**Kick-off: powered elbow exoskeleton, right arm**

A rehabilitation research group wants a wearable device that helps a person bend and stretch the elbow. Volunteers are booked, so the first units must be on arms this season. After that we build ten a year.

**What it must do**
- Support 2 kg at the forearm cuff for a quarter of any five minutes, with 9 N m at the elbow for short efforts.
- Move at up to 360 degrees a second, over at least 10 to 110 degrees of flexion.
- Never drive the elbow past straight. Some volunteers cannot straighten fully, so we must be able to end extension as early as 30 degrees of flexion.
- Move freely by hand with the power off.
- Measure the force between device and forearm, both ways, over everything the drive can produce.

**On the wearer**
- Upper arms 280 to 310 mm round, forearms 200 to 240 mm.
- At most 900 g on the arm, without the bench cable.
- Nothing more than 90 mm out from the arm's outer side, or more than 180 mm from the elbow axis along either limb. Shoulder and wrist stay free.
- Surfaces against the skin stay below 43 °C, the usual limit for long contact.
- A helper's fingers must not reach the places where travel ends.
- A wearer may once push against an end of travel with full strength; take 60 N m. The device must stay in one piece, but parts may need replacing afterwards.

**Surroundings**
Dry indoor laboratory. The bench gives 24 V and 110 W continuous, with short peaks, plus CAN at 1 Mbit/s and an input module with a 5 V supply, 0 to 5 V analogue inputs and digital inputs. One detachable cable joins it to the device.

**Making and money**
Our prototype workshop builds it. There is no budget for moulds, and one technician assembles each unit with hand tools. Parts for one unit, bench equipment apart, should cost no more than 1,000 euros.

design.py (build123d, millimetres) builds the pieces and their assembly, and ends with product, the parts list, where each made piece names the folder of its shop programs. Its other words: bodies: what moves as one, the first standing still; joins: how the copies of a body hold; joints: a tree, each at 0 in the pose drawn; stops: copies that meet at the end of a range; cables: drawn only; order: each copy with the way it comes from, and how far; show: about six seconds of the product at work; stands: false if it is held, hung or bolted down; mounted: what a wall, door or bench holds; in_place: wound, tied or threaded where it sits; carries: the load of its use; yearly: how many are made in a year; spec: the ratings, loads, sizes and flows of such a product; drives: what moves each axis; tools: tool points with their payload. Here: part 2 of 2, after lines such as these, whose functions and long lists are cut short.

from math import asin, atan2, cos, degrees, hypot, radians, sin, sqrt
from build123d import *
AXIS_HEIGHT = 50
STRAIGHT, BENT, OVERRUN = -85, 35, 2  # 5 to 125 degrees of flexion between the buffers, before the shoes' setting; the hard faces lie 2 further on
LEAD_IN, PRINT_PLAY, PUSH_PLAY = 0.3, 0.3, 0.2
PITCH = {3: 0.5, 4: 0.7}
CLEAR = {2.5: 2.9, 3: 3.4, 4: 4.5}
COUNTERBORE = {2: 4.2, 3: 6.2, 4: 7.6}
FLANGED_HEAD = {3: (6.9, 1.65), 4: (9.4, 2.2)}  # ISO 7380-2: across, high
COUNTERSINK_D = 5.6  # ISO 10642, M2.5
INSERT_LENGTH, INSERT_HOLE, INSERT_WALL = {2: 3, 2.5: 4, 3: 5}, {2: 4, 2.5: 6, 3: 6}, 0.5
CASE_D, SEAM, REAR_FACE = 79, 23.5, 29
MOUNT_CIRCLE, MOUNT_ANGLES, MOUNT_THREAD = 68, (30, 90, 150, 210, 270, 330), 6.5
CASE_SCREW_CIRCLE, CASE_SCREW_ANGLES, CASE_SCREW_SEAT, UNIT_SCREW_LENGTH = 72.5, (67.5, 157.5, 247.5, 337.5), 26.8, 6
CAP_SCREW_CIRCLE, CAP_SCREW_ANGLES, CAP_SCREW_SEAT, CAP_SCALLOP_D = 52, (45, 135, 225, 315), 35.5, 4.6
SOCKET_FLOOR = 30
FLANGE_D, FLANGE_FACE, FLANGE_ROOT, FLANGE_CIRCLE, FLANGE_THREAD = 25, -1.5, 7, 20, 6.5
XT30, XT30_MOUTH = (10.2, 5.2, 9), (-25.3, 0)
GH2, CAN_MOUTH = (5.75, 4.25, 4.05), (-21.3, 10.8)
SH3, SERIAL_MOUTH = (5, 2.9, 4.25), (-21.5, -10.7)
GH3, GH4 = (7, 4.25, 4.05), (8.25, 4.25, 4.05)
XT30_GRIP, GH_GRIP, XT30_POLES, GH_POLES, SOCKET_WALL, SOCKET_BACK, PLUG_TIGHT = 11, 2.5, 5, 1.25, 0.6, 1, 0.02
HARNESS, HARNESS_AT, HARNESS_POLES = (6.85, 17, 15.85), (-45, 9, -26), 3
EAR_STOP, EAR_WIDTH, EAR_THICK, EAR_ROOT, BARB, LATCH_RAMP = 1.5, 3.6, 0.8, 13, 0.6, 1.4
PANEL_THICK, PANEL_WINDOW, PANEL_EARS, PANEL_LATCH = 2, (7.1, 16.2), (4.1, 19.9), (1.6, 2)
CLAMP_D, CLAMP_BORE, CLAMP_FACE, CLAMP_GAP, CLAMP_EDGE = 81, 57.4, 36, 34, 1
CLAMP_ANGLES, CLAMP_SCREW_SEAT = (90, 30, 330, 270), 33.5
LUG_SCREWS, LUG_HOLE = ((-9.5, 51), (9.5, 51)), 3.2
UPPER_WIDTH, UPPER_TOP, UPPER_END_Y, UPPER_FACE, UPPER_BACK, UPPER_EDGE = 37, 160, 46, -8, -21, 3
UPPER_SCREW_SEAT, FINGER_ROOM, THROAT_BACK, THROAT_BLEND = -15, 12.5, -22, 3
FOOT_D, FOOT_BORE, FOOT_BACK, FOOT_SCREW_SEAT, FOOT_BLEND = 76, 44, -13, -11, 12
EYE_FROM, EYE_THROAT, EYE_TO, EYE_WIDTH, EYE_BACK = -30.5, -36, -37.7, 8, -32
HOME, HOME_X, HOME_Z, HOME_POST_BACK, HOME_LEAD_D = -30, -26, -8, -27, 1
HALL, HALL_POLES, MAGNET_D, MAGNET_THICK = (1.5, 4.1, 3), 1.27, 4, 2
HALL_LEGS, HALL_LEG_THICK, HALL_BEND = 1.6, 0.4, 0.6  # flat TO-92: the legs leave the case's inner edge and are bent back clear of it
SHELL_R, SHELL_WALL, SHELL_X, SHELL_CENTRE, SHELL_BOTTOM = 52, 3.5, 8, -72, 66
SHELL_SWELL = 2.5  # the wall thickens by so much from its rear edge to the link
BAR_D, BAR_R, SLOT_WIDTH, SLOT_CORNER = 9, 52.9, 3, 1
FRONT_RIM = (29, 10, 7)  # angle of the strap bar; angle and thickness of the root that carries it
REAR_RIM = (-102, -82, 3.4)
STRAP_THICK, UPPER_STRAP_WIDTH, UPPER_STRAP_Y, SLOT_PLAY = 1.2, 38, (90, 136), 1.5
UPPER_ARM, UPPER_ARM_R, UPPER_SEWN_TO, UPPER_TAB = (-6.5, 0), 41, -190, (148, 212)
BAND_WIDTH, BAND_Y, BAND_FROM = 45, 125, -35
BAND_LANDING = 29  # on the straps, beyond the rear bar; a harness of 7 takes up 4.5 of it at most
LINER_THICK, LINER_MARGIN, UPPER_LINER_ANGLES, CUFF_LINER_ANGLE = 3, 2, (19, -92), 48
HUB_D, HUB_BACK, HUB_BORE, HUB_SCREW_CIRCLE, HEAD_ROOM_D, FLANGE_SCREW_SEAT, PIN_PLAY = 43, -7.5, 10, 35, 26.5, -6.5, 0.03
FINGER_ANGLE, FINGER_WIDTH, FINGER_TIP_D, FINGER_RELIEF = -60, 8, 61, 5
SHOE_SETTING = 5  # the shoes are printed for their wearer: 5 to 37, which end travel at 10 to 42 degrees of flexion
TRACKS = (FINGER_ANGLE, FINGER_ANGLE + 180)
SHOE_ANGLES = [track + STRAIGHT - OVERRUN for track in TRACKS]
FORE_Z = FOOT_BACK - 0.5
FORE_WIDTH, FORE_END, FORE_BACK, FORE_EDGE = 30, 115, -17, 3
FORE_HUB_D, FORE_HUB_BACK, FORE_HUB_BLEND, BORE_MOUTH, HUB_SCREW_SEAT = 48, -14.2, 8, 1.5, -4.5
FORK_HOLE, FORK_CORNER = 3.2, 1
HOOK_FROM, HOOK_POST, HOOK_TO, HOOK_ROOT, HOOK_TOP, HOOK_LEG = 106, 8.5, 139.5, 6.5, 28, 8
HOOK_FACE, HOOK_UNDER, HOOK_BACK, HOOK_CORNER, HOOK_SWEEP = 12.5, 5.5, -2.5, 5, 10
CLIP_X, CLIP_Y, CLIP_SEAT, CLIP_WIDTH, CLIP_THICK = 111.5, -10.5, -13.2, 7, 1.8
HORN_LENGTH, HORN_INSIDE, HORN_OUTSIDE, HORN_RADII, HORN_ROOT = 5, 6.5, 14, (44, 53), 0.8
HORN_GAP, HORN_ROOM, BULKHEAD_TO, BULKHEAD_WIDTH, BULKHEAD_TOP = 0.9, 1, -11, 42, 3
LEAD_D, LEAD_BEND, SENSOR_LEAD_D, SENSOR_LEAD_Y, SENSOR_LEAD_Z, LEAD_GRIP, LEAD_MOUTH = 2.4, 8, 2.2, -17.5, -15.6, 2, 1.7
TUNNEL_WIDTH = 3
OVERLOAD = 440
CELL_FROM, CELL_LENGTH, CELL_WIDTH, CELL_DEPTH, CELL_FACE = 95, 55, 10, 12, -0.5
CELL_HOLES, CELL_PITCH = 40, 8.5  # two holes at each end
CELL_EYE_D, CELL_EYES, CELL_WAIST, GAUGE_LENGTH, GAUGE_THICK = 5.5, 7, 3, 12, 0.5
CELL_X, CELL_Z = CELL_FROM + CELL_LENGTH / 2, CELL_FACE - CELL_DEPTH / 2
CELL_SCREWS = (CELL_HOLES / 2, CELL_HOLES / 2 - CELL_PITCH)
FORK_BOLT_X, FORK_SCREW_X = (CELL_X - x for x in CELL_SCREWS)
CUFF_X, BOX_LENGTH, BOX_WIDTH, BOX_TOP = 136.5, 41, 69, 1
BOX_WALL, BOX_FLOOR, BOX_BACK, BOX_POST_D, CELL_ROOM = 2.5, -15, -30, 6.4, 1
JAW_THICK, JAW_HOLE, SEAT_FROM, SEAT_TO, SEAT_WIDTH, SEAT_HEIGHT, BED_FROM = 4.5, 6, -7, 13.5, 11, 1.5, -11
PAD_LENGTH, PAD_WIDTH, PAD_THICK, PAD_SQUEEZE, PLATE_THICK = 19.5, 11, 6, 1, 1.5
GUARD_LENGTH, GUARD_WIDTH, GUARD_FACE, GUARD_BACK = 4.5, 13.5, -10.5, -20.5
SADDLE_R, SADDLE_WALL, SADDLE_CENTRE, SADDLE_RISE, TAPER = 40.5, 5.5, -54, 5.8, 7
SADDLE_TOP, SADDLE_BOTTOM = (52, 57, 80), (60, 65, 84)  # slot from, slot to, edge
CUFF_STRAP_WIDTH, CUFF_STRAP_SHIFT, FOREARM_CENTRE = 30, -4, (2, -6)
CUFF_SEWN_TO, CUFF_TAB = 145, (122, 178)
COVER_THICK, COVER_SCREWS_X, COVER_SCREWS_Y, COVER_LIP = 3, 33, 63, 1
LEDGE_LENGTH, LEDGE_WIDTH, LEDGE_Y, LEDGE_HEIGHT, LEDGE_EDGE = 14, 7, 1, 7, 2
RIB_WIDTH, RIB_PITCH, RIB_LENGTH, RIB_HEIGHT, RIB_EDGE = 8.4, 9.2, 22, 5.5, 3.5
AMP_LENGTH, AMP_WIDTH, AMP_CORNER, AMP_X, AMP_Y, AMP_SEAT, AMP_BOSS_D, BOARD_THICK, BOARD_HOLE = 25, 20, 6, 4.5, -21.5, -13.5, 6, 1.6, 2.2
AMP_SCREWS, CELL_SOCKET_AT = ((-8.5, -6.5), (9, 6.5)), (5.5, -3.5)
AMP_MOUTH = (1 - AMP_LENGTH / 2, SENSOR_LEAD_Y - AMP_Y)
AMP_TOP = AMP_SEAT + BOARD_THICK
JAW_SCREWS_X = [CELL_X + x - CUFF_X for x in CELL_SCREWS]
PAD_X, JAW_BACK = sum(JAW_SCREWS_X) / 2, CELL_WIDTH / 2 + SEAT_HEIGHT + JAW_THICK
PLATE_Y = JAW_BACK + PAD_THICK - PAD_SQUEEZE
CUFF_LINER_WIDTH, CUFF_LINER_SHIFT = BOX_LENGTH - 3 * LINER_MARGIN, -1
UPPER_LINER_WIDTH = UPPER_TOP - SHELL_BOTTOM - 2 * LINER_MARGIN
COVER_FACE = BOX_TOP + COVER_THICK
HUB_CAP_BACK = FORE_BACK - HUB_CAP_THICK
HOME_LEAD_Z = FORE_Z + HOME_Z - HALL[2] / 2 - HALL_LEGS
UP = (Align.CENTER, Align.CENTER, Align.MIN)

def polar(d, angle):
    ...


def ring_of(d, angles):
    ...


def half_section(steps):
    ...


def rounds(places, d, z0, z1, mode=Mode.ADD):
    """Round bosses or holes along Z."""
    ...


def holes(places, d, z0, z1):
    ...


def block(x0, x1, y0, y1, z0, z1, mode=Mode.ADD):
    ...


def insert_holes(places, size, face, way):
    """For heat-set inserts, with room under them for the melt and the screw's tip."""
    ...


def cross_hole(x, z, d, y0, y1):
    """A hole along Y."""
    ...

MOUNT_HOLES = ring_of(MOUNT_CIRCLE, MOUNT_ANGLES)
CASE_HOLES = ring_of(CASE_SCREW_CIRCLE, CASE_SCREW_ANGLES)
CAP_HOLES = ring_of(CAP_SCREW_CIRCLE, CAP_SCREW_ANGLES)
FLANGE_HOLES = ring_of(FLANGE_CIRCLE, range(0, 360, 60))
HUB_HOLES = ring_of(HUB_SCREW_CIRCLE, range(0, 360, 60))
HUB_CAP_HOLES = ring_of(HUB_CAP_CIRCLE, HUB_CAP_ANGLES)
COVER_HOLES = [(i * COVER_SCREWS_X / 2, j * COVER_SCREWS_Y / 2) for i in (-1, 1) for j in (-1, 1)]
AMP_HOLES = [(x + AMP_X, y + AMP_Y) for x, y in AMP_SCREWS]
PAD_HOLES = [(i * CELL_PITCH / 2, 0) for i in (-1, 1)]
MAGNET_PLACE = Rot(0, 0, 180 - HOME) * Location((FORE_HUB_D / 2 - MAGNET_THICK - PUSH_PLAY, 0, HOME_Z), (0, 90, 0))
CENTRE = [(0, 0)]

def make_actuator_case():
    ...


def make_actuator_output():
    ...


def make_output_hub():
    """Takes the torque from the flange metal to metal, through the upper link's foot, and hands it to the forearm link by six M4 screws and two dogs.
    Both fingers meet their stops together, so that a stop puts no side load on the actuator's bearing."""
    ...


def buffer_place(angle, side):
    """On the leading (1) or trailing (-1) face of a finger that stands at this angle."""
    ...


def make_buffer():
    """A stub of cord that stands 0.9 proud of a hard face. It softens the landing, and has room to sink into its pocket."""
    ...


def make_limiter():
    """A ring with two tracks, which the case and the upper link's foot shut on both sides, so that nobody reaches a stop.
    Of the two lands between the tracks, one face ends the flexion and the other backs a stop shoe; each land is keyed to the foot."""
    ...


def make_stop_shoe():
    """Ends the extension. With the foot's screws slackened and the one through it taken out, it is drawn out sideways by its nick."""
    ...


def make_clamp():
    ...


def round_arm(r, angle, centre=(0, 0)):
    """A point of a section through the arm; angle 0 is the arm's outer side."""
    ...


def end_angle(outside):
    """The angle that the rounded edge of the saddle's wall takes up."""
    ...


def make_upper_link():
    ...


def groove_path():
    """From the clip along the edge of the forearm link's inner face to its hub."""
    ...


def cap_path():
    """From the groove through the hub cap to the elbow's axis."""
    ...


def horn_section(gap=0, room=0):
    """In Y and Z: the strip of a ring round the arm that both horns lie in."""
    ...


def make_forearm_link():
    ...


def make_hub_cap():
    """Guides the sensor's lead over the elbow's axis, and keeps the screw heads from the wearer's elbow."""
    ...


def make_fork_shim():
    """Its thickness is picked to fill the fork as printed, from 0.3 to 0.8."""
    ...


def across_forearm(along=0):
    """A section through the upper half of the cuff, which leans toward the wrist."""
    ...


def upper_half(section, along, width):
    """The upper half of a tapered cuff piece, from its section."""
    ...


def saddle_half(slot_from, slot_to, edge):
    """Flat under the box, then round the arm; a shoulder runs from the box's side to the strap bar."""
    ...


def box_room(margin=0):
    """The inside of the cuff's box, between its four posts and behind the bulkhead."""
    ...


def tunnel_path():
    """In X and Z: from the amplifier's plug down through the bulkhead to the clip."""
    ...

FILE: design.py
def make_cuff():
    end, side, cell = BOX_LENGTH / 2, BOX_WIDTH / 2, CELL_WIDTH / 2
    with BuildPart() as cuff:
        block(-end, end, -side, side, BOX_BACK, BOX_TOP)
        block(-end - GUARD_LENGTH, -end, -side, GUARD_WIDTH - side, GUARD_BACK, GUARD_FACE)
        with BuildSketch(mode=Mode.PRIVATE) as arm:
            Circle(SADDLE_R - SADDLE_WALL / 2)
            Rectangle(3 * SADDLE_RISE, 2 * SADDLE_R - SADDLE_WALL, align=(Align.MAX, Align.CENTER))
        hollow = upper_half(arm.sketch, 0, 2 * BOX_LENGTH)
        add([hollow, hollow.mirror(Plane.XZ)], mode=Mode.SUBTRACT)
        add([saddle_half(*SADDLE_TOP), saddle_half(*SADDLE_BOTTOM).mirror(Plane.XZ)])
        extrude(Plane.XY.offset(BOX_FLOOR) * box_room(), BOX_TOP - BOX_FLOOR, dir=(0, 0, 1), mode=Mode.SUBTRACT)
        # The bulkhead is a closed frame round the load cell, with the pockets for the horns; it rises into the cover
        block(-end, BULKHEAD_TO, -BULKHEAD_WIDTH / 2, BULKHEAD_WIDTH / 2, BOX_TOP, BULKHEAD_TOP)
        with BuildSketch(Plane.YZ.offset(-end)):
            with Locations((0, CELL_Z)):
                RectangleRounded(CELL_WIDTH + 2 * (GAUGE_THICK + CELL_ROOM), CELL_DEPTH + 2 * CELL_ROOM, CELL_ROOM)
        extrude(amount=end + BULKHEAD_TO, mode=Mode.SUBTRACT)
        with BuildSketch(Plane.YZ.offset(-end)) as pockets:
            add(horn_section(HORN_GAP, HORN_ROOM))
            fillet(pockets.vertices(), 2 * HORN_ROOT)
        extrude(amount=FORE_END + HORN_LENGTH + HORN_ROOM - CUFF_X + end, mode=Mode.SUBTRACT)
        # The cell's free end is drawn onto a raised seat of the jaw, on which it can rock; elsewhere it touches nothing
        block(BULKHEAD_TO, end, BED_FROM, JAW_BACK, BOX_FLOOR, CELL_FACE - CELL_DEPTH - CELL_ROOM)
        block(BULKHEAD_TO, end, cell + SEAT_HEIGHT, JAW_BACK, BOX_FLOOR, BOX_TOP)
        with BuildSketch(Plane.XZ.offset(-cell - SEAT_HEIGHT)):
            with Locations(((SEAT_FROM + SEAT_TO) / 2, CELL_Z)):
                Rectangle(SEAT_TO - SEAT_FROM + 2 * SEAT_HEIGHT, SEAT_WIDTH + 2 * SEAT_HEIGHT)
        extrude(amount=SEAT_HEIGHT, taper=45)
        with Locations([Location((x, cell, CELL_Z), (-90, 0, 0)) for x in JAW_SCREWS_X]):
            Cone(CLEAR[4] / 2, JAW_HOLE / 2, JAW_BACK - cell, align=UP, mode=Mode.SUBTRACT)
        with BuildSketch(Plane.XZ.offset(-side)):
            with Locations((PAD_X, CELL_Z)):
                SlotCenterToCenter(CELL_PITCH, COUNTERBORE[4])
        extrude(amount=BOX_WALL, mode=Mode.SUBTRACT)
        # The sensor's lead is threaded out through the bulkhead before its far end gets its contacts
        extrude(Plane.XZ.offset(-SENSOR_LEAD_Y) * band(tunnel_path(), TUNNEL_WIDTH), TUNNEL_WIDTH / 2, both=True, mode=Mode.SUBTRACT)
        rounds(AMP_HOLES, AMP_BOSS_D, BOX_FLOOR, AMP_SEAT)
        insert_holes(AMP_HOLES, 2, AMP_SEAT, -1)
        insert_holes(COVER_HOLES, 2.5, BOX_TOP, -1)
    return cuff.part


def pad_blank(thick):
    with BuildPart() as blank:
        Box(PAD_LENGTH, PAD_WIDTH, thick, align=UP)
        holes(PAD_HOLES, CLEAR[4], 0, thick)
    return blank.part


def make_cell_pad():
    """The cell's screws squeeze it to 5 thick, and it holds the cell on its seat, also once it has relaxed. Beyond the motor's peak the cuff rocks on the seat,
    and the horns bear. It is drawn unsqueezed."""
    return pad_blank(PAD_THICK)


def make_pad_plate():
    return pad_blank(PLATE_THICK)


def make_cuff_cover():
    with BuildPart() as cover:
        block(-BOX_LENGTH / 2, BOX_LENGTH / 2, -BOX_WIDTH / 2, BOX_WIDTH / 2, BOX_TOP, COVER_FACE)
        fillet(cover.edges().filter_by(Axis.Z), 0.5)
        # A low pad centres the cover in the box, clear of the load cell
        extrude(Plane.XY.offset(BOX_TOP - COVER_LIP) * box_room(PRINT_PLAY), COVER_LIP, dir=(0, 0, 1))
        block(-BOX_LENGTH / 2, BOX_LENGTH / 2, -CELL_WIDTH, PLATE_Y + PLATE_THICK, BOX_TOP - COVER_LIP, BOX_TOP, Mode.SUBTRACT)
        block(-BOX_LENGTH / 2, BULKHEAD_TO + PRINT_PLAY, -BULKHEAD_WIDTH / 2 - PRINT_PLAY, BULKHEAD_WIDTH / 2 + PRINT_PLAY, BOX_TOP, BULKHEAD_TOP, Mode.SUBTRACT)
        with BuildPart() as ledge:
            block(-LEDGE_LENGTH / 2, LEDGE_LENGTH / 2, LEDGE_Y - LEDGE_WIDTH / 2, LEDGE_Y + LEDGE_WIDTH / 2, COVER_FACE, COVER_FACE + LEDGE_HEIGHT)
            fillet(ledge.edges().group_by(Axis.Z)[-1], LEDGE_EDGE)
        with BuildPart() as ribs:
            with Locations([(i * RIB_PITCH / 2, (RIB_LENGTH - BOX_WIDTH) / 2, COVER_FACE) for i in (-1, 1)]):
                Box(RIB_WIDTH, RIB_LENGTH, RIB_HEIGHT, align=UP)
            fillet(ribs.edges().filter_by(Axis.Y).group_by(Axis.Z)[-1], RIB_EDGE)
            fillet([e for e in ribs.edges().group_by(Axis.Y)[-1] if e.center().Z > COVER_FACE + 0.1], CLAMP_EDGE)
        holes(COVER_HOLES, CLEAR[2.5], BOX_TOP, COVER_FACE)
    return cover.part


def make_lead_clip():
    """Grips the sensor's lead under the link's edge, and keeps its nut from turning."""
    reach, middle = SENSOR_LEAD_Y - CLIP_Y, SENSOR_LEAD_Z - CLIP_SEAT
    with BuildPart() as clip:
        with BuildSketch(Plane.YZ):
            with Locations((reach, middle)):
                Rectangle(CLIP_WIDTH / 2 - reach, -2 * middle, align=(Align.MIN, Align.CENTER))
                Circle(-middle)
                Circle(LEAD_GRIP / 2, mode=Mode.SUBTRACT)
                Rectangle(LEAD_MOUTH, -middle, align=(Align.CENTER, Align.MAX), mode=Mode.SUBTRACT)
        extrude(amount=CLIP_WIDTH / 2, both=True)
        with BuildSketch(Plane.XY.offset(-CLIP_THICK)):
            RegularPolygon((5 + PRINT_PLAY) / 2, 6, major_radius=False, rotation=30)
        extrude(amount=2 * middle, mode=Mode.SUBTRACT)
        holes(CENTRE, CLEAR[2.5], -CLIP_THICK, 0)
    return clip.part


def make_amplifier_board():
    with BuildPart() as board:
        Box(AMP_LENGTH, AMP_WIDTH, BOARD_THICK, align=UP)
        # One corner clears a post of the box
        chamfer(board.edges().filter_by(Axis.Z).group_by(Axis.X)[-1].sort_by(Axis.Y)[0], AMP_CORNER)
        holes(AMP_SCREWS, BOARD_HOLE, 0, BOARD_THICK)
    return board.part


def make_load_cell():
    with BuildPart() as cell:
        Box(CELL_LENGTH, CELL_WIDTH, CELL_DEPTH)
        Box(GAUGE_LENGTH, CELL_WIDTH + 2 * GAUGE_THICK, CELL_DEPTH - 2)
        holes([(i * CELL_EYES / 2, 0) for i in (-1, 1)], CELL_EYE_D, -CELL_DEPTH, CELL_DEPTH)
        Box(CELL_EYES, CELL_WAIST, CELL_DEPTH, mode=Mode.SUBTRACT)
        for x, d in zip(CELL_SCREWS, (FORK_HOLE, 3)):
            cross_hole(-x, 0, d, -CELL_WIDTH, CELL_WIDTH)
            cross_hole(x, 0, 4, -CELL_WIDTH, CELL_WIDTH)
    return cell.part


# ---------------------------------------------------------------- straps and liners
# They are limp, and are drawn as they lie on a wearer's arm

def runs(wheels):
    """Heading and length of each straight run of a band round wheels (x, y, radius); it turns left on a positive radius."""
    out = []
    for (x0, y0, r0), (x1, y1, r1) in zip(wheels, wheels[1:]):
        far = hypot(x1 - x0, y1 - y0)
        out.append((degrees(atan2(y1 - y0, x1 - x0) + asin((r0 - r1) / far)), sqrt(far ** 2 - (r0 - r1) ** 2)))
    return out


def turns(wheels):
    """The angle through which the band turns on each wheel between its ends."""
    ways = [heading for heading, _ in runs(wheels)]
    return [(b - a) % 360 if r > 0 else -((a - b) % 360) for a, b, (_, _, r) in zip(ways, ways[1:], wheels[1:])]


def beside(wheel, heading, aside=0):
    """Where a run leaves its wheel, so far to the right of the band's middle."""
    x, y, r = wheel
    return x + (r + aside) * sin(radians(heading)), y - (r + aside) * cos(radians(heading))


def band(wheels, thick):
    ways = [heading for heading, _ in runs(wheels)]
    with BuildSketch() as section:
        with BuildLine():
            for aside in (-thick / 2, thick / 2):
                for start, end, way in zip(wheels, wheels[1:], ways):
                    Line(beside(start, way, aside), beside(end, way, aside))
                for wheel, way, turn in zip(wheels[1:], ways, turns(wheels)):
                    ThreePointArc([beside(wheel, way + turn * k / 2, aside) for k in range(3)])
            for wheel, way in ((wheels[0], ways[0]), (wheels[-1], ways[-1])):
                Line(beside(wheel, way, -thick / 2), beside(wheel, way, thick / 2))
        make_face()
    return section.sketch


def band_end(r, angle, way, centre=(0, 0)):
    """The tip of a band that runs on 2 mm from a circle, toward rising (1) or falling (-1) angles."""
    return (*round_arm(2 * way, angle + 90, round_arm(r, angle, centre)), 0)


def tab_path(r, angles, arm):
    """A hook tab: sewn to the loop face at a strap's free end, it lies between the fold and the strap itself."""
    return [band_end(r + STRAP_THICK, angles[1], 1, arm), (*arm, r + STRAP_THICK), band_end(r + STRAP_THICK, angles[0], -1, arm)]


def round_bar(rim, over=0):
    return (*round_arm(BAR_R, rim[0]), (BAR_D + STRAP_THICK) / 2 + over)


def upper_strap_path():
    """Sewn round the rear bar with its loop face outward; round the arm, through the front slot, and back onto itself."""
    sewn, lap, (x, y, r) = UPPER_ARM_R - STRAP_THICK - 0.1, UPPER_ARM_R + 2 * STRAP_THICK, round_bar(FRONT_RIM)
    return [band_end(sewn, UPPER_SEWN_TO, -1, UPPER_ARM), (*UPPER_ARM, -sewn), round_bar(REAR_RIM), (*UPPER_ARM, UPPER_ARM_R),
            (x, y, -r), (*UPPER_ARM, -lap), band_end(lap, UPPER_TAB[1], 1, UPPER_ARM)]


def upper_tab_path():
    return tab_path(UPPER_ARM_R, UPPER_TAB, UPPER_ARM)


FOREARM_R = SADDLE_R - SADDLE_WALL - STRAP_THICK / 2 - 0.1


def cuff_strap_path(saddle, tail, between, side):
    """One half: from beyond the middle of the forearm's inner side round a bar, and back onto its own outer (1) or inner (-1) face."""
    (_, slot_to, edge), middle, rim = saddle, SADDLE_R - SADDLE_WALL / 2, end_angle(SADDLE_R)
    first, last, lap = slot_to + rim, edge - rim, FOREARM_R + side * (STRAP_THICK + between)
    r = (SADDLE_WALL + STRAP_THICK) / 2 + middle * (1 - cos(radians(last - first) / 2))
    return [(-3 * SADDLE_RISE, FOREARM_CENTRE[1] - FOREARM_R, 0), (*FOREARM_CENTRE, FOREARM_R), *((*round_arm(middle, a), -side * r) for a in (first, last)[::side]),
            (*FOREARM_CENTRE, -lap), band_end(lap, tail, 1, FOREARM_CENTRE)]


def cuff_strap_halves():
    """For forearms of 180 to 270 round. The lower end is sewn on the inside, so that the upper end's hook tab finds loops as far as the lower bar."""
    return cuff_strap_path(SADDLE_TOP, CUFF_TAB[1], STRAP_THICK, 1), cuff_strap_path(SADDLE_BOTTOM, CUFF_SEWN_TO, 0.1, -1)


def cuff_tab_path():
    return tab_path(FOREARM_R, CUFF_TAB, FOREARM_CENTRE)


def cable_band_path():
    """From the shell round the rear bar, and on along the straps."""
    lying, bar = SHELL_R + STRAP_THICK / 2, round_bar(REAR_RIM, STRAP_THICK)
    (heading, _), = runs([round_bar(REAR_RIM), (*UPPER_ARM, UPPER_ARM_R)])
    tip = Vector(beside(bar, heading)) + Vector(polar(2 * BAND_LANDING, heading))
    return [band_end(lying, BAND_FROM, 1, (0, SHELL_SWELL)), (0, SHELL_SWELL, lying), bar, (tip.X, tip.Y, 0)]


def upper_liner_path():
    r = SHELL_R - SHELL_WALL - LINER_THICK / 2
    return [band_end(r, UPPER_LINER_ANGLES[0] - 3, 1), (0, 0, r), band_end(r, UPPER_LINER_ANGLES[1] + 3, -1)]


def cuff_liner_path():
    r = SADDLE_R - SADDLE_WALL - LINER_THICK / 2
    return [(-3 * SADDLE_RISE, r, 0), (0, 0, -r), band_end(r, CUFF_LINER_ANGLE - 3, 1)]


def make_upper_strap():
    with BuildPart() as strap:
        extrude(band(upper_strap_path(), STRAP_THICK), UPPER_STRAP_WIDTH / 2, both=True)
    return strap.part


def make_upper_hook_tab():
    with BuildPart() as tab:
        extrude(band(upper_tab_path(), STRAP_THICK), UPPER_STRAP_WIDTH / 2, both=True)
    return tab.part


def make_cable_band():
    with BuildPart() as strip:
        extrude(band(cable_band_path(), STRAP_THICK), BAND_WIDTH / 2, both=True)
    return strip.part


def make_upper_liner():
    with BuildPart() as liner:
        extrude(band(upper_liner_path(), LINER_THICK), UPPER_LINER_WIDTH / 2, both=True)
    return liner.part


def make_cuff_strap():
    with BuildPart() as strap:
        top, bottom = (upper_half(band(path, STRAP_THICK), CUFF_STRAP_SHIFT, CUFF_STRAP_WIDTH) for path in cuff_strap_halves())
        add([top, bottom.mirror(Plane.XZ)])
    return strap.part


def make_cuff_hook_tab():
    with BuildPart() as tab:
        extrude(band(cuff_tab_path(), STRAP_THICK), CUFF_STRAP_WIDTH / 2, both=True)
    return tab.part


def make_cuff_liner():
    with BuildPart() as liner:
        add(upper_half(band(cuff_liner_path(), LINER_THICK), CUFF_LINER_SHIFT, CUFF_LINER_WIDTH))
        mirror(about=Plane.XZ)
    return liner.part


# ---------------------------------------------------------------- standard parts

def shank(d, length, top=0):
    return [(d, top), (d, -length, 0.12 * d), (0, -length)]


def make_cap_screw(d, length):  # ISO 4762
    head, key = {2: (3.8, 1.5), 3: (5.5, 2.5), 4: (7, 3)}[d]
    with BuildPart() as screw:
        revolve(half_section([(0, d), (head, d, 0.08 * d), (head, 0), *shank(d, length)]), Axis.Z)
        with BuildSketch(Plane.XY.offset(d)):
            RegularPolygon(key / 2, 6, major_radius=False)
        extrude(amount=-0.55 * d, mode=Mode.SUBTRACT)
    return screw.part


def make_pan_screw(d, length):  # ISO 7045
    head, high = {2: (4, 1.6), 2.5: (5, 2.1), 3: (5.6, 2.4)}[d]
    with BuildPart() as screw:
        revolve(half_section([(0, high), (head, high), (head, 0), *shank(d, length)]), Axis.Z)
        fillet(screw.edges().group_by(Axis.Z)[-1], 0.55 * high)
        with BuildSketch(Plane.XY.offset(high)):
            for turn in (0, 90):
                Rectangle(d, 0.22 * d, rotation=turn)
        extrude(amount=-0.55 * high, mode=Mode.SUBTRACT)
    return screw.part


def make_flanged_screw(d, length):  # ISO 7380-2
    (flange, high), rim = FLANGED_HEAD[d], 0.2 * d
    with BuildPart() as screw:
        revolve(half_section([(0, high), (0.75 * flange, high), (0.75 * flange, rim), (flange, rim), (flange, 0), *shank(d, length)]), Axis.Z)
        fillet(screw.edges().group_by(Axis.Z)[-1], 0.9 * (high - rim))
        with BuildSketch(Plane.XY.offset(high)):
            RegularPolygon((d + 1) / 4, 6, major_radius=False)
        extrude(amount=-0.65 * high, mode=Mode.SUBTRACT)
    return screw.part


def make_countersunk_screw(d, length):  # ISO 10642
    with BuildPart() as screw:
        revolve(half_section([(0, 0), (COUNTERSINK_D, 0), *shank(d, length, (d - COUNTERSINK_D) / 2)]), Axis.Z)
        with BuildSketch():
            RegularPolygon(0.3 * d, 6, major_radius=False)
        extrude(amount=-0.45 * d, mode=Mode.SUBTRACT)
    return screw.part


def make_nut(d, collar=0):  # ISO 4032, or with a nylon collar ISO 10511
    flats = {2.5: 5, 3: 5.5}[d]
    with BuildPart() as nut:
        with BuildSketch():
            RegularPolygon(flats / 2, 6, major_radius=False)
        extrude(amount=0.8 * d)
        if collar:
            revolve(half_section([(0, 0), (flats - 0.3, 0), (flats - 0.3, 0.8 * d + collar, 0.4), (0, 0.8 * d + collar)]), Axis.Z)
        holes(CENTRE, d, 0, 0.8 * d + collar)
    return nut.part


def make_sleeve(bore, outside, z0, z1):
    with BuildPart() as sleeve:
        revolve(half_section([(bore, z0), (outside, z0), (outside, z1), (bore, z1)]), Axis.Z)
    return sleeve.part


def make_insert(d):  # without its knurls
    return make_sleeve(d, d + 2 * INSERT_WALL, -INSERT_LENGTH[d], 0)


def make_socket(size):  # a plain shell without contacts, key or latch
    """Lying on a board, its mouth at X = 0 and facing -X."""
    width, height, length = size
    with BuildPart() as socket:
        block(0, length, -width / 2, width / 2, 0, height)
        block(0, length - SOCKET_BACK, SOCKET_WALL - width / 2, width / 2 - SOCKET_WALL, SOCKET_WALL, height - SOCKET_WALL, Mode.SUBTRACT)
    return socket.part


def make_plug(size, grip):
    width, height, length = size
    with BuildPart() as plug:
        block(-grip, 0, -width / 2, width / 2, 0.3, height - 0.3)
        fillet(plug.edges().filter_by(Axis.X), 0.2 * height)
        wall = SOCKET_WALL - PLUG_TIGHT / 2
        block(0, length - SOCKET_BACK, wall - width / 2, width / 2 - wall, wall, height - wall)
    return plug.part


def make_harness_socket():  # without its contacts and keys
    """Its mouth faces +Y. Four stops bear on the panel and take the harness's pull; two springy ears click through their notches and take the plug's push."""
    (width, length, height), catch, reach = HARNESS, EAR_STOP + PANEL_THICK, PANEL_EARS[1] / 2 - 0.1
    with BuildPart() as socket:
        block(-width / 2, width / 2, 0, EAR_STOP, -reach, reach)
        block(-PANEL_EARS[0] / 2, PANEL_EARS[0] / 2, 0, EAR_STOP, -reach, reach, Mode.SUBTRACT)
        block(-width / 2, width / 2, 0, length, -height / 2, height / 2)
        with BuildSketch(Plane.YZ):
            Polygon((0, reach), (0, reach - EAR_THICK), (catch, reach - EAR_THICK), (EAR_ROOT - 3, height / 2), (EAR_ROOT, height / 2), (catch, reach + 0.1 + BARB), (catch, reach), align=None)
            mirror(about=Plane.XZ)
        extrude(amount=EAR_WIDTH / 2, both=True)
        with BuildSketch():
            Polygon((-width / 2, EAR_ROOT + LATCH_RAMP), (-width / 2 - LATCH_RAMP, EAR_ROOT - LATCH_RAMP), (-width / 2, EAR_ROOT - LATCH_RAMP), align=None)
        extrude(amount=LATCH_RAMP / 2, both=True)
        block(SOCKET_WALL - width / 2, width / 2 - SOCKET_WALL, length / 3, length, SOCKET_WALL - height / 2, height / 2 - SOCKET_WALL, Mode.SUBTRACT)
    return socket.part


def make_home_switch():  # its three legs are bent back; their ends, which are soldered to their cores and sleeved, are left off
    with BuildPart() as switch:
        Box(*HALL, align=(Align.MAX, Align.CENTER, Align.CENTER))
        chamfer(switch.edges().filter_by(Axis.Z).group_by(Axis.X)[-1], HALL[0] / 3)
        x, z = -HALL[0] / 2, -HALL[2] / 2 - HALL_LEGS
        leg = band([(x, 0, 0), (x - HALL_BEND, z + HALL_BEND, -HALL_BEND), (-HALL[0], z, 0)], HALL_LEG_THICK)
        for pole in (-1, 0, 1):
            extrude(Plane.XZ.offset(pole * HALL_POLES) * leg, HALL_LEG_THICK / 2, both=True)
    return switch.part


def make_home_magnet():
    with BuildPart() as magnet:
        revolve(half_section([(0, 0), (MAGNET_D, 0, 0.2), (MAGNET_D, MAGNET_THICK, 0.2), (0, MAGNET_THICK)]), Axis.Z)
    return magnet.part


# ---------------------------------------------------------------- assembly

SIDE = Location((0, 0, AXIS_HEIGHT), (90, 0, 0))
FLIPPED, HEAD_UP, HEAD_DOWN = (180, 0, 0), (-90, 0, 0), (90, 0, 0)


def at(x=0, y=0, z=0, turn=(0, 0, 0)):
    return SIDE * Location((x, y, z), turn)


def on_link(x=0, y=0, z=0, turn=(0, 0, 0)):
    return at(x, y, FORE_Z + z, turn)


def on_cuff(x=0, y=0, z=0, turn=(0, 0, 0)):
    return on_link(CUFF_X + x, y, z, turn)


def copies(piece, places, z, turn=(0, 0, 0), frame=at):
    return [frame(x, y, z, turn) * piece for x, y in places]


if __name__ == "__main__":
    buffer, shoe, strap, tab = make_buffer(), make_stop_shoe(), make_upper_strap(), make_upper_hook_tab()
    in_shell = [at(SHELL_X, y, SHELL_CENTRE, HEAD_DOWN) for y in UPPER_STRAP_Y]
    lead_socket = on_cuff(AMP_X + AMP_MOUTH[0], SENSOR_LEAD_Y, AMP_TOP)
    cell_socket = on_cuff(AMP_X + CELL_SOCKET_AT[0] - GH4[1] / 2, AMP_Y + CELL_SOCKET_AT[1], AMP_TOP + GH4[2], (0, 90, 0))
    assembly = Compound(children=[
        at() * make_upper_link(),  # Upper link-1
        at() * make_clamp(),  # Clamp-1
        at() * make_limiter(),  # Limiter-1
        *[at(turn=(0, 0, angle)) * shoe for angle in SHOE_ANGLES],  # Stop shoe
        *[at() * buffer_place(track + end, side) * buffer for track in TRACKS for end, side in ((STRAIGHT + SHOE_SETTING, -1), (BENT, 1))],  # Buffer
        at(HOME_X, 0, FORE_Z + HOME_Z) * make_home_switch(),  # Home switch-1
        at() * make_actuator_case(),  # Actuator case-1
        at() * make_actuator_output(),  # Actuator output-1
        *copies(make_cap_screw(2, UNIT_SCREW_LENGTH), CASE_HOLES, CASE_SCREW_SEAT),  # Case screw

        *copies(make_cap_screw(2, UNIT_SCREW_LENGTH), CAP_HOLES, CAP_SCREW_SEAT),  # Driver cover screw
        at(*XT30_MOUTH, SOCKET_FLOOR) * make_socket(XT30),  # Power socket-1
        at(*XT30_MOUTH, SOCKET_FLOOR) * make_plug(XT30, XT30_GRIP),  # Power plug-1
        at(*CAN_MOUTH, SOCKET_FLOOR) * make_socket(GH2),  # CAN socket-1
        at(*CAN_MOUTH, SOCKET_FLOOR) * make_plug(GH2, GH_GRIP),  # CAN plug-1
        at(*SERIAL_MOUTH, SOCKET_FLOOR) * make_socket(SH3),  # Serial socket-1
        at(*HARNESS_AT) * make_harness_socket(),  # Harness socket-1
        *copies(make_pan_screw(3, 10), ring_of(MOUNT_CIRCLE, CLAMP_ANGLES), CLAMP_SCREW_SEAT),  # Clamp screw
        *copies(make_insert(3), LUG_SCREWS, UPPER_FACE, FLIPPED),  # Lug insert
        *copies(make_cap_screw(3, 12), LUG_SCREWS, UPPER_SCREW_SEAT, FLIPPED),  # Lug screw
        *copies(make_flanged_screw(3, 16), MOUNT_HOLES, FOOT_SCREW_SEAT, FLIPPED),  # Link screw
        *[place * strap for place in in_shell],  # Upper strap
        *[place * tab for place in in_shell],  # Upper hook tab
        at(SHELL_X, (UPPER_TOP + SHELL_BOTTOM) / 2, SHELL_CENTRE, HEAD_DOWN) * make_upper_liner(),  # Upper liner-1
        at(SHELL_X, BAND_Y, SHELL_CENTRE, HEAD_DOWN) * make_cable_band(),  # Cable band-1
        at(turn=(0, 0, FINGER_ANGLE)) * make_output_hub(),  # Output hub-1
        *copies(make_cap_screw(3, 10), FLANGE_HOLES, FLANGE_SCREW_SEAT, FLIPPED),  # Flange screw
        on_link() * make_forearm_link(),  # Forearm link-1
        *copies(make_flanged_screw(4, 16), HUB_HOLES, HUB_SCREW_SEAT, FLIPPED, on_link),  # Hub screw
        on_link() * MAGNET_PLACE * make_home_magnet(),  # Home magnet-1
        on_link() * make_hub_cap(),  # Hub cap-1
        *copies(make_insert(2.5), HUB_CAP_HOLES, FORE_HUB_BACK, FLIPPED, on_link),  # Cap insert
        *copies(make_countersunk_screw(2.5, 8), HUB_CAP_HOLES, HUB_CAP_BACK, FLIPPED, on_link),  # Cap screw
        on_link(CELL_X, 0, CELL_Z) * make_load_cell(),  # Load cell-1
        on_link(FORK_BOLT_X, FORE_WIDTH / 2, CELL_Z, HEAD_UP) * make_pan_screw(3, 35),  # Fork bolt-1
        on_link(FORK_BOLT_X, -FORE_WIDTH / 2, CELL_Z, HEAD_DOWN) * make_nut(3, 1.6),  # Fork nut-1
        on_link(FORK_SCREW_X, FORE_WIDTH / 2, CELL_Z, HEAD_UP) * make_flanged_screw(3, 16),  # Fork screw-1
        on_link(FORK_BOLT_X, CELL_WIDTH / 2, CELL_Z, HEAD_UP) * make_fork_shim(),  # Fork shim-1
        on_link(CLIP_X, CLIP_Y, CLIP_SEAT) * make_lead_clip(),  # Lead clip-1
        on_link(CLIP_X, CLIP_Y) * make_pan_screw(2.5, 18),  # Clip screw-1
        on_link(CLIP_X, CLIP_Y, CLIP_SEAT - CLIP_THICK, (180, 0, 30)) * make_nut(2.5),  # Clip nut-1
        on_cuff() * make_cuff(),  # Cuff-1
        on_cuff(PAD_X, JAW_BACK - PAD_SQUEEZE / 2, CELL_Z, HEAD_UP) * make_cell_pad(),  # Cell pad-1
        on_cuff(PAD_X, PLATE_Y, CELL_Z, HEAD_UP) * make_pad_plate(),  # Pad plate-1
        *[on_cuff(x, PLATE_Y + PLATE_THICK, CELL_Z, HEAD_UP) * make_cap_screw(4, 20) for x in JAW_SCREWS_X],  # Cell screw
        on_cuff() * make_cuff_cover(),  # Cuff cover-1
        *copies(make_insert(2.5), COVER_HOLES, BOX_TOP, frame=on_cuff),  # Cover insert
        *copies(make_pan_screw(2.5, 8), COVER_HOLES, COVER_FACE, frame=on_cuff),  # Cover screw
        on_cuff(AMP_X, AMP_Y, AMP_SEAT) * make_amplifier_board(),  # Amplifier board-1
        *copies(make_insert(2), AMP_HOLES, AMP_SEAT, frame=on_cuff),  # Amplifier insert
        *copies(make_pan_screw(2, 5), AMP_HOLES, AMP_TOP, frame=on_cuff),  # Amplifier screw
        lead_socket * make_socket(GH3),  # Signal socket-1
        lead_socket * make_plug(GH3, GH_GRIP),  # Signal plug-1
        cell_socket * make_socket(GH4),  # Bridge socket-1
        cell_socket * make_plug(GH4, GH_GRIP),  # Bridge plug-1
        on_cuff() * make_cuff_strap(),  # Cuff strap-1
        on_cuff() * across_forearm(CUFF_STRAP_SHIFT).location * make_cuff_hook_tab(),  # Cuff hook tab-1
        on_cuff() * make_cuff_liner(),  # Cuff liner-1
    ])


# ---------------------------------------------------------------- product

def place(x, y, z):
    return [x, -z, y + AXIS_HEIGHT]


def way(x, y, z):
    return [x, -z, y]


def outward(angle):
    return way(*polar(2, angle), 0)


def numbered(name, count):
    return [f"{name}-{k + 1}" for k in range(count)]


def made(name, material, finish, **more):
    return {name: {"folder": name.lower().replace(" ", "_"), "material": material, "finish": finish, **more}}


def female(d, places, z0, z1):
    return [{"male": False, "d": d, "pitch": PITCH[d], "from": [x, y, z0], "to": [x, y, z1]} for x, y in places]


def flanged(d, length, grams):
    return {"bought": f"flanged button head screw M{d}x{length}, ISO 7380-2", "material": "bolt steel 23MnB4", "finish": "zinc steel", "grams": grams,
            "threads": [{"male": True, "d": d, "pitch": PITCH[d], "from": [0, 0, 0], "to": [0, 0, -length]}]}


def put(copies, toward=None, travel=40):
    step = {"put": [copies] if isinstance(copies, str) else copies}
    return {**step, "from": toward, "travel": travel} if toward else step


def lead(d, finish, *points):
    """Each point has the Z of its own body."""
    return {"d": d, "finish": finish, "through": [[body, place(x, y, z + FORE_Z * (body == FOREARM)), way(*heading)] for body, (x, y, z), heading in points]}


def bridge_lead(pole, colour):
    """One of the load cell's four cores, from its gauges over to the amplifier."""
    (x, y, z), cell_x, apart = BRIDGE_PLUG, CELL_X + GAUGE_LENGTH / 2 - 1, pole * GH_POLES
    return lead(0.7, f"{colour} rubber", (FOREARM, (x, y + apart, z), (0, 0, 1)), (FOREARM, (x - 4, y + apart + 1, z + 3.5), (-0.9, 0.4, 0)),
                (FOREARM, (cell_x, -1.3 * CELL_WIDTH, z + apart), (0, 1, 0)), (FOREARM, (cell_x, -CELL_WIDTH / 2 - GAUGE_THICK, z + apart), (0, 1, 0)))


def drive_lead(finish, start, bend_x, pole, drop=0):
    """From a plug in the actuator, close along the case's rear side, to its pole of the harness socket."""
    (_, y, z), side = start, bend_x - LEAD_BEND
    x1, y1, z1 = pole_of(*pole)
    bend = [((bend_x, y, z), (-1, 0, 0))] if bend_x < start[0] else []
    route = [(start, (-1, 0, 0)), *bend, ((side, y, z - LEAD_BEND), (0, 0, -1)), ((x1, y1 - LEAD_BEND - drop, z1 + LEAD_BEND + drop), (0, 0, -1)), ((x1, y1, z1), (0, 1, 0))]
    return lead(LEAD_D, finish, *((ARM, spot, heading) for spot, heading in route))


def way_points(wheels):
    """The start, the middle and the end of each bend of a path, with their headings."""
    bends = zip(wheels[1:], runs(wheels), turns(wheels))
    return [(beside(wheel, heading + turn * k / 2), polar(2, heading + turn * k / 2)) for wheel, (heading, _), turn in bends for k in range(3)]


def pole_of(row, place_in_row):
    return HARNESS_AT[0] + row * HARNESS_POLES, HARNESS_AT[1], HARNESS_AT[2] + place_in_row * HARNESS_POLES


def sensor_lead():
    """From the amplifier through bulkhead and clip, along the groove, through the hub cap and the eye to the harness socket."""
    tunnel = [(FOREARM, (CUFF_X + x, SENSOR_LEAD_Y, z), (dx, 0, dz)) for (x, z), (dx, dz) in way_points(tunnel_path())]
    groove = [(FOREARM, (*spot, SENSOR_LEAD_Z), (*heading, 0)) for spot, heading in way_points(groove_path()) + way_points(cap_path())]
    return lead(SENSOR_LEAD_D, "black rubber", *tunnel, *groove,
                *((ARM, (x, 0, FORE_Z + SENSOR_LEAD_Z), (-1, 0, 0)) for x in (EYE_THROAT, EYE_TO)), (ARM, pole_of(-0.5, -2), (0, 1, 0)))


def home_lead(leg, colour, pole):
    """From one of the home switch's three legs through its post to the harness socket."""
    through = [(ARM, (x, leg * HALL_POLES, HOME_LEAD_Z), (-1, 0, 0)) for x in (HOME_X - HALL[0], EYE_TO)]
    return lead(HOME_LEAD_D, f"{colour} rubber", *through, (ARM, pole_of(*pole), (0, 1, 0)))


ARM, FOREARM = "upper arm", "forearm"
OUTSIDE, INSIDE, ABOVE, BELOW, AHEAD, BEHIND = [0, -1, 0], [0, 1, 0], [0, 0, 1], [0, 0, -1], [1, 0, 0], [-1, 0, 0]
WHITE, BLACK = "#eef0e2 plastic", "#101112 anodised"
XT30_Z, XT30_REAR = SOCKET_FLOOR + XT30[1] / 2, XT30_MOUTH[0] - XT30_GRIP
BRIDGE_PLUG = (CUFF_X + AMP_X + CELL_SOCKET_AT[0], AMP_Y + CELL_SOCKET_AT[1], AMP_TOP + GH4[2] + GH_GRIP)
BAR_UP, BAR_OUT = round_arm(SADDLE_R - SADDLE_WALL / 2, sum(SADDLE_TOP[1:]) / 2)
ACTUATOR = "CubeMars AK60-6 actuator, KV80, 24 V, with 6:1 gear, encoder and CAN driver, 3 N m rated, 9 N m peak"
ACTUATOR_COPIES = ["Actuator case-1", "Actuator output-1", *numbered("Case screw", 4), *numbered("Driver cover screw", 4), "Power socket-1", "CAN socket-1", "Serial socket-1"]

product = {
    "name": "Powered elbow exoskeleton",
    "yearly": 10,
    "pieces": {
        **made("Upper link", "PA12", WHITE), **made("Clamp", "PA12", WHITE), **made("Limiter", "PA12", WHITE), **made("Stop shoe", "PA12", WHITE),
        **made("Forearm link", "PA12", WHITE), **made("Hub cap", "PA12", WHITE), **made("Cuff", "PA12", WHITE), **made("Cuff cover", "PA12", WHITE),
        **made("Lead clip", "PA12", "black plastic"), **made("Fork shim", "stainless spring steel 301", "stainless steel"),
        **made("Output hub", "aluminium 6061-T6", "aluminium", threads=female(4, HUB_HOLES, FORE_Z, FLANGE_FACE)),
        **made("Buffer", "rubber NBR", "black rubber"), **made("Cell pad", "rubber NBR", "black rubber"),  # 90 Shore A
        **made("Pad plate", "aluminium 6061-T6", "aluminium"),
        **made("Amplifier board", "FR4", "green plastic"),
        **made("Upper strap", "fabric", "black fabric"), **made("Cuff strap", "fabric", "black fabric"), **made("Cable band", "fabric", "black fabric"),
        **made("Upper hook tab", "fabric", "black fabric"), **made("Cuff hook tab", "fabric", "black fabric"),
        **made("Upper liner", "foam", "black foam"), **made("Cuff liner", "foam", "black foam"),
        # The actuator weighs 370 g in all, and comes with its cover screws and sockets
        "Actuator case": {"bought": ACTUATOR, "material": "aluminium 6061-T6", "finish": BLACK, "grams": 327,
                          "threads": female(3, MOUNT_HOLES, 0, MOUNT_THREAD) + female(3, MOUNT_HOLES, REAR_FACE, REAR_FACE - MOUNT_THREAD)},
        "Actuator output": {"bought": ACTUATOR, "material": "aluminium 7075-T6", "finish": "aluminium", "grams": 40,
                            "threads": female(3, FLANGE_HOLES, FLANGE_FACE, FLANGE_FACE + FLANGE_THREAD)},
        "Case screw": {"bought": ACTUATOR, "material": "stainless steel 304", "finish": "stainless steel", "grams": 0.25},
        "Driver cover screw": {"bought": ACTUATOR, "material": "stainless steel 304", "finish": "stainless steel", "grams": 0.25},
        "Power socket": {"bought": ACTUATOR, "material": "PA6", "finish": "#e8d43a plastic", "grams": 0.8},
        "CAN socket": {"bought": ACTUATOR, "material": "PA6", "finish": "black plastic", "grams": 0.1},
        "Serial socket": {"bought": ACTUATOR, "material": "PA6", "finish": "black plastic", "grams": 0.1},
        "Clamp screw": {"bought": "ISO7045 M3x10"}, "Lug screw": {"bought": "ISO4762 M3x12", "finish": "stainless steel"}, "Flange screw": {"bought": "ISO4762 M3x10"},
        "Link screw": flanged(3, 16, 1.1), "Hub screw": flanged(4, 16, 2.1), "Fork screw": flanged(3, 16, 1.1), "Cap screw": {"bought": "ISO10642 M2.5x8", "finish": "stainless steel"},
        "Fork bolt": {"bought": "ISO7045 M3x35"}, "Fork nut": {"bought": "ISO10511 M3"}, "Cell screw": {"bought": "ISO4762 M4x20"},
        "Clip screw": {"bought": "ISO7045 M2.5x18"}, "Clip nut": {"bought": "ISO4032 M2.5"},
        "Cover screw": {"bought": "ISO7045 M2.5x8"}, "Amplifier screw": {"bought": "ISO7045 M2x5"},
        "Lug insert": {"bought": "INSERT M3x5"}, "Cover insert": {"bought": "INSERT M2.5x4"}, "Cap insert": {"bought": "INSERT M2.5x4"}, "Amplifier insert": {"bought": "INSERT M2x3"},
        "Load cell": {"bought": "beam load cell 50 kg, 55 x 10 x 12, 1000 ohm bridge, 5 V", "material": "aluminium 7075-T6", "finish": "aluminium", "grams": 15,
                      "threads": [{"male": False, "d": d, "pitch": PITCH[d], "from": [x, CELL_WIDTH / 2, 0], "to": [x, -CELL_WIDTH / 2, 0]}
                                  for x, d in ((CELL_SCREWS[0], 4), (CELL_SCREWS[1], 4), (-CELL_SCREWS[1], 3))]},
        "Harness socket": {"bought": "Molex Micro-Fit+ panel socket, 10 poles, 13 A", "material": "PA6", "finish": "black plastic", "grams": 2.5},
        "Home switch": {"bought": "Hall switch A1104 in TO-92 flat case, 5 V, open drain", "material": "PA6", "finish": "black plastic", "grams": 0.1},
        "Home magnet": {"bought": "MAGNET 4x2"},
        "Power plug": {"bought": "XT30U-F plug 15 A in heat-shrink sleeve", "material": "PA6", "finish": "black plastic", "grams": 1.5},
        "CAN plug": {"bought": "JST GH plug, 2 poles", "material": "PA6", "finish": "black plastic", "grams": 0.1},
        "Signal socket": {"bought": "JST GH socket, 3 poles", "material": "PA6", "finish": "white plastic", "grams": 0.1},
        "Signal plug": {"bought": "JST GH plug, 3 poles", "material": "PA6", "finish": "white plastic", "grams": 0.1},
        "Bridge socket": {"bought": "JST GH socket, 4 poles, top entry", "material": "PA6", "finish": "white plastic", "grams": 0.2},
        "Bridge plug": {"bought": "JST GH plug, 4 poles", "material": "PA6", "finish": "white plastic", "grams": 0.1},
    },
    "bodies": {
        ARM: ["Upper link-1"],
        FOREARM: ["Actuator output-1", "Output hub-1", *numbered("Flange screw", 6), "Forearm link-1", *numbered("Hub screw", 6), "Home magnet-1",
                  "Hub cap-1", *numbered("Cap insert", 2), *numbered("Cap screw", 2), "Load cell-1", "Fork shim-1", "Fork bolt-1", "Fork nut-1", "Fork screw-1",
                  "Lead clip-1", "Clip screw-1", "Clip nut-1", "Cuff-1", "Cell pad-1", "Pad plate-1", *numbered("Cell screw", 2), "Cuff cover-1", *numbered("Cover insert", 4),
                  *numbered("Cover screw", 4), "Amplifier board-1", *numbered("Amplifier insert", 2), *numbered("Amplifier screw", 2),
                  "Signal socket-1", "Signal plug-1", "Bridge socket-1", "Bridge plug-1", "Cuff strap-1", "Cuff hook tab-1", "Cuff liner-1"],
    },
    # Every screw that goes into a metal thread or a plain nut is set with threadlocker.
    "joins": [
        *[[f"{name} socket-1", "Amplifier board-1", "solder"] for name in ("Signal", "Bridge")],
        # All plugs pull out again: the XT30 holds by its contacts, the JST plugs by their latches
        *[[f"{name} plug-1", f"{name} socket-1", "press"] for name in ("Power", "CAN", "Signal", "Bridge")],
        ["Harness socket-1", "Upper link-1", "snap"],
        # The buffers are glued to their pockets' floors. The switch and the magnet, south pole outward, are set in epoxy
        *[[buffer, seat, "glue"] for buffer, seat in zip(numbered("Buffer", 4), ("Stop shoe-1", "Limiter-1", "Stop shoe-2", "Limiter-1"))],
        ["Home switch-1", "Upper link-1", "glue"], ["Home magnet-1", "Forearm link-1", "glue"],
        # The inserts are melted in and hold by their knurls
        *[[insert, "Clamp-1", "press"] for insert in numbered("Lug insert", 2)], *[[insert, "Forearm link-1", "press"] for insert in numbered("Cap insert", 2)],
        *[[insert, "Cuff-1", "press"] for insert in numbered("Cover insert", 4) + numbered("Amplifier insert", 2)],
        # The straps are loop tape. One end of each is sewn round its bar; the other folds back and closes by its sewn hook tab
        *[[strap, "Upper link-1", "sew"] for strap in numbered("Upper strap", 2)], ["Cuff strap-1", "Cuff-1", "sew"],
        *[[f"Upper hook tab-{k}", f"Upper strap-{k}", "sew"] for k in (1, 2)], ["Cuff hook tab-1", "Cuff strap-1", "sew"],
        # The liners are self-adhesive. The cable band is glued at its front end, and hooks onto the straps over the bench's harness
        ["Upper liner-1", "Upper link-1", "glue"], ["Cable band-1", "Upper link-1", "glue"], ["Cuff liner-1", "Cuff-1", "glue"],
    ],
    "joints": [{"name": "elbow", "type": "hinge", "on": ARM, "moves": FOREARM, "at": place(0, 0, 0), "axis": OUTSIDE, "range": [STRAIGHT + SHOE_SETTING, BENT]}],
    "stops": [{"joint": "elbow", "at": end, "between": ["Output hub-1", buffer]} for end, buffer in zip((STRAIGHT + SHOE_SETTING, BENT), numbered("Buffer", 2))],
    # The actuator's own figures, at its flange and after its gear's losses. On a wearer the controller allows 360 degrees a second,
    # and slows down evenly over the last 35 degrees before each buffer: 32 rad/s2, which take 3.2 N m for forearm, hand and payload (0.1 kg m2),
    # and 8.5 N m if their whole weight drives them toward the stop.
    "drives": [{"joint": "elbow", "by": ["Actuator case-1", "Actuator output-1"], "rated": 3, "peak": 9, "speed": 1400, "brake": False}],
    "tools": [{"on": "Cuff-1", "at": place(CUFF_X, 0, FORE_Z + SADDLE_CENTRE), "payload_kg": 2}],
    # All rails and signals end at the harness socket. Its latched plug, the harness and the bench's equipment are left out
    # Rail 24 V, 4.5 A rated and 13 A peak: bench supply, 10 A blade fuse, latching stop button, which cuts the drive; two 18 AWG leads and the XT30.
    #   Braking energy, 63 W at most, goes into a 26 V 100 W shunt regulator on the bench, on the actuator's side of the stop button.
    # Rail 5 V, 25 mA: from the bench's analogue module by the sensor's lead to the amplifier board, and by its own cores to the home switch.
    # Motor and encoder: inside the actuator, on its own driver. No brake and no fan.
    # Commands: CAN at 1 Mbit/s, one twisted pair, ended by 120 ohms. The driver drops its torque when commands stop. The serial socket is for setting up only.
    # Load cell: its four cores to the amplifier board. The sensor's lead is a high-flex PUR cable for bends of 7.5 diameters, screened, with three finely
    #   stranded 28 AWG cores: 5 V, output and ground. It is gripped in the eye with the elbow at mid-range, and then bends to R19 at the tightest.
    #   The analogue module pulls its input down by 100 kilohms, so that any broken core reads near 0 or 5 V; outside 1.5 to 3.5 V the controller drops the torque.
    # Home switch: three cores, 5 V, output and ground, to a digital input of the analogue module, which has the pull-up.
    # Zero: the encoder's reading repeats every 60 degrees; the home switch, at 60 degrees of flexion, tells which turn it is. After each power-up or stop
    #   the operator jogs the arm past it, at 15 degrees a second and rated torque at most, and only then is the drive let go. Every later pass checks the zero:
    #   if the switch comes 3 degrees off, or not at all, the controller drops the torque. No stop serves as a zero.
    # Heat: the controller sums the current's square. It allows the peak for 2 s (the winding warms by 15 K), and 1.6 N m as the root mean square
    #   of any five minutes, which is the full payload for a third of the time: 4 W, which keep the case under 43 C.
    #   Limiter, foot and link lie between the case and the skin.
    "cables": [
        drive_lead("black silicone", (XT30_REAR, -XT30_POLES / 2, XT30_Z), XT30_REAR, (-0.5, 1), HARNESS_POLES),
        drive_lead("black silicone", (XT30_REAR, XT30_POLES / 2, XT30_Z), XT30_REAR, (-0.5, 2)),
        drive_lead("black rubber", (CAN_MOUTH[0] - GH_GRIP, CAN_MOUTH[1], SOCKET_FLOOR + GH2[1] / 2), XT30_REAR + HARNESS_POLES, (0.5, 2)),
        *[bridge_lead(1.5 - k, colour) for k, colour in enumerate(("red", "green", "white", "black"))],
        sensor_lead(), home_lead(-1, "red", (-0.5, 0)), home_lead(0, "black", (0.5, -1)), home_lead(1, "white", (0.5, 0)),
    ],
    "order": [
        {"group": "limiter", "steps": [put("Limiter-1"), *(put(f"Buffer-{k}", outward(track + BENT - 90), 7) for k, track in zip((2, 4), TRACKS))]},
        put(ACTUATOR_COPIES), put("@limiter", INSIDE), put("Output hub-1", INSIDE), put(numbered("Flange screw", 6), INSIDE),
        {"group": "clamp", "steps": [put("Clamp-1"), put(numbered("Lug insert", 2), INSIDE, 10)]},
        put("@clamp", OUTSIDE, 60), put(numbered("Clamp screw", 4), OUTSIDE),
        {"group": "upper link", "steps": [put("Upper link-1"), put("Home switch-1", AHEAD, 10)]}, put("@upper link", INSIDE),
        *[{"group": f"shoe {k + 1}", "steps": [put(f"Stop shoe-{k + 1}"), put(f"Buffer-{2 * k + 1}", outward(angle + OVERRUN + SHOE_SETTING + 90), 7)]} for k, angle in enumerate(SHOE_ANGLES)],
        *[put(f"@shoe {k + 1}", outward(angle), 25) for k, angle in enumerate(SHOE_ANGLES)],
        put(numbered("Link screw", 6) + numbered("Lug screw", 2), INSIDE),
        {"group": "forearm link", "steps": [put("Forearm link-1"), put(numbered("Cap insert", 2), INSIDE, 10), put("Home magnet-1", outward(180 - HOME), 10)]},
        put("@forearm link", INSIDE), put(numbered("Hub screw", 6), INSIDE),
        put("Lead clip-1", INSIDE), put("Clip nut-1", INSIDE), put("Clip screw-1", OUTSIDE),
        {"group": "amplifier", "steps": [put("Amplifier board-1"), put(["Signal socket-1", "Bridge socket-1"], OUTSIDE, 10), put("Signal plug-1", BEHIND, 10)]},
        {"group": "cuff", "steps": [
            put("Cuff-1"), put(numbered("Cover insert", 4) + numbered("Amplifier insert", 2), OUTSIDE, 25), put("Load cell-1", BEHIND, 45),
            *({"put": [copy], "path": [way(0, 2 * PAD_SQUEEZE, 0), way(0, 0, 25)]} for copy in ("Cell pad-1", "Pad plate-1")),
            put(numbered("Cell screw", 2), ABOVE, 60),
            put("@amplifier", OUTSIDE, 25), put(numbered("Amplifier screw", 2), OUTSIDE, 25), put("Bridge plug-1", OUTSIDE, 25),
            put("Cuff cover-1", OUTSIDE, 25), put(numbered("Cover screw", 4), OUTSIDE, 25), put("Cuff liner-1", INSIDE, 70)]},
        put("@cuff", AHEAD, 60), put("Fork shim-1", OUTSIDE, 30), put(["Fork bolt-1", "Fork screw-1"], ABOVE, 45), put("Fork nut-1", BELOW, 20),
        # The sensor's lead is pressed into clip, keepers, cap and eye as the cap goes on
        put("Hub cap-1", INSIDE, 20), put(numbered("Cap screw", 2), INSIDE, 20),
        put("Harness socket-1", BELOW, 25), put(["Power plug-1", "CAN plug-1"], BEHIND, 30), put("Upper liner-1", ABOVE, 110),
        # Each hook tab goes through the slot with its strap's end
        {"put": [*numbered("Upper strap", 2), "Cuff strap-1"], "in_place": "threaded"}, {"put": [*numbered("Upper hook tab", 2), "Cuff hook tab-1"], "in_place": "threaded"},
        put("Cable band-1", BEHIND),
    ],
    "show": [{"move": {"elbow": STRAIGHT + SHOE_SETTING}, "seconds": 1.5}, {"move": {"elbow": BENT}, "seconds": 2}, {"move": {"elbow": -45}, "seconds": 1.5}, {"move": {"elbow": 0}, "seconds": 1}],
    "carries": [{"on": ["Cuff-1"], "newtons": 67}],
    "stands": False,
    "mounted": ["Upper link-1"],  # strapped to the wearer's upper arm
    "spec": {
        "grams": 700,
        "volts": 24, "watts": 110,
        "mates": [["Actuator case-1", "PCD 68"], ["Upper link-1", "PCD 68"], ["Output hub-1", "PCD 20"]],
        # The peak torque, what it puts on the cuff's strap bar, a wearer's push against a stop, and a knock on the hook
        "loads": [{"joint": "elbow", "newton_metres": 9},
                  *({"on": "Cuff-1", "newtons": push, "way": ABOVE, "at": place(CUFF_X, SADDLE_RISE + BAR_UP, FORE_Z + SADDLE_CENTRE + BAR_OUT)} for push in (67, OVERLOAD)),
                  {"on": "Forearm link-1", "newtons": 100, "way": BELOW, "at": place(HOOK_TO - HOOK_LEG / 2, HOOK_TOP, FORE_Z + (HOOK_FACE + HOOK_UNDER) / 2)}],
    },
}
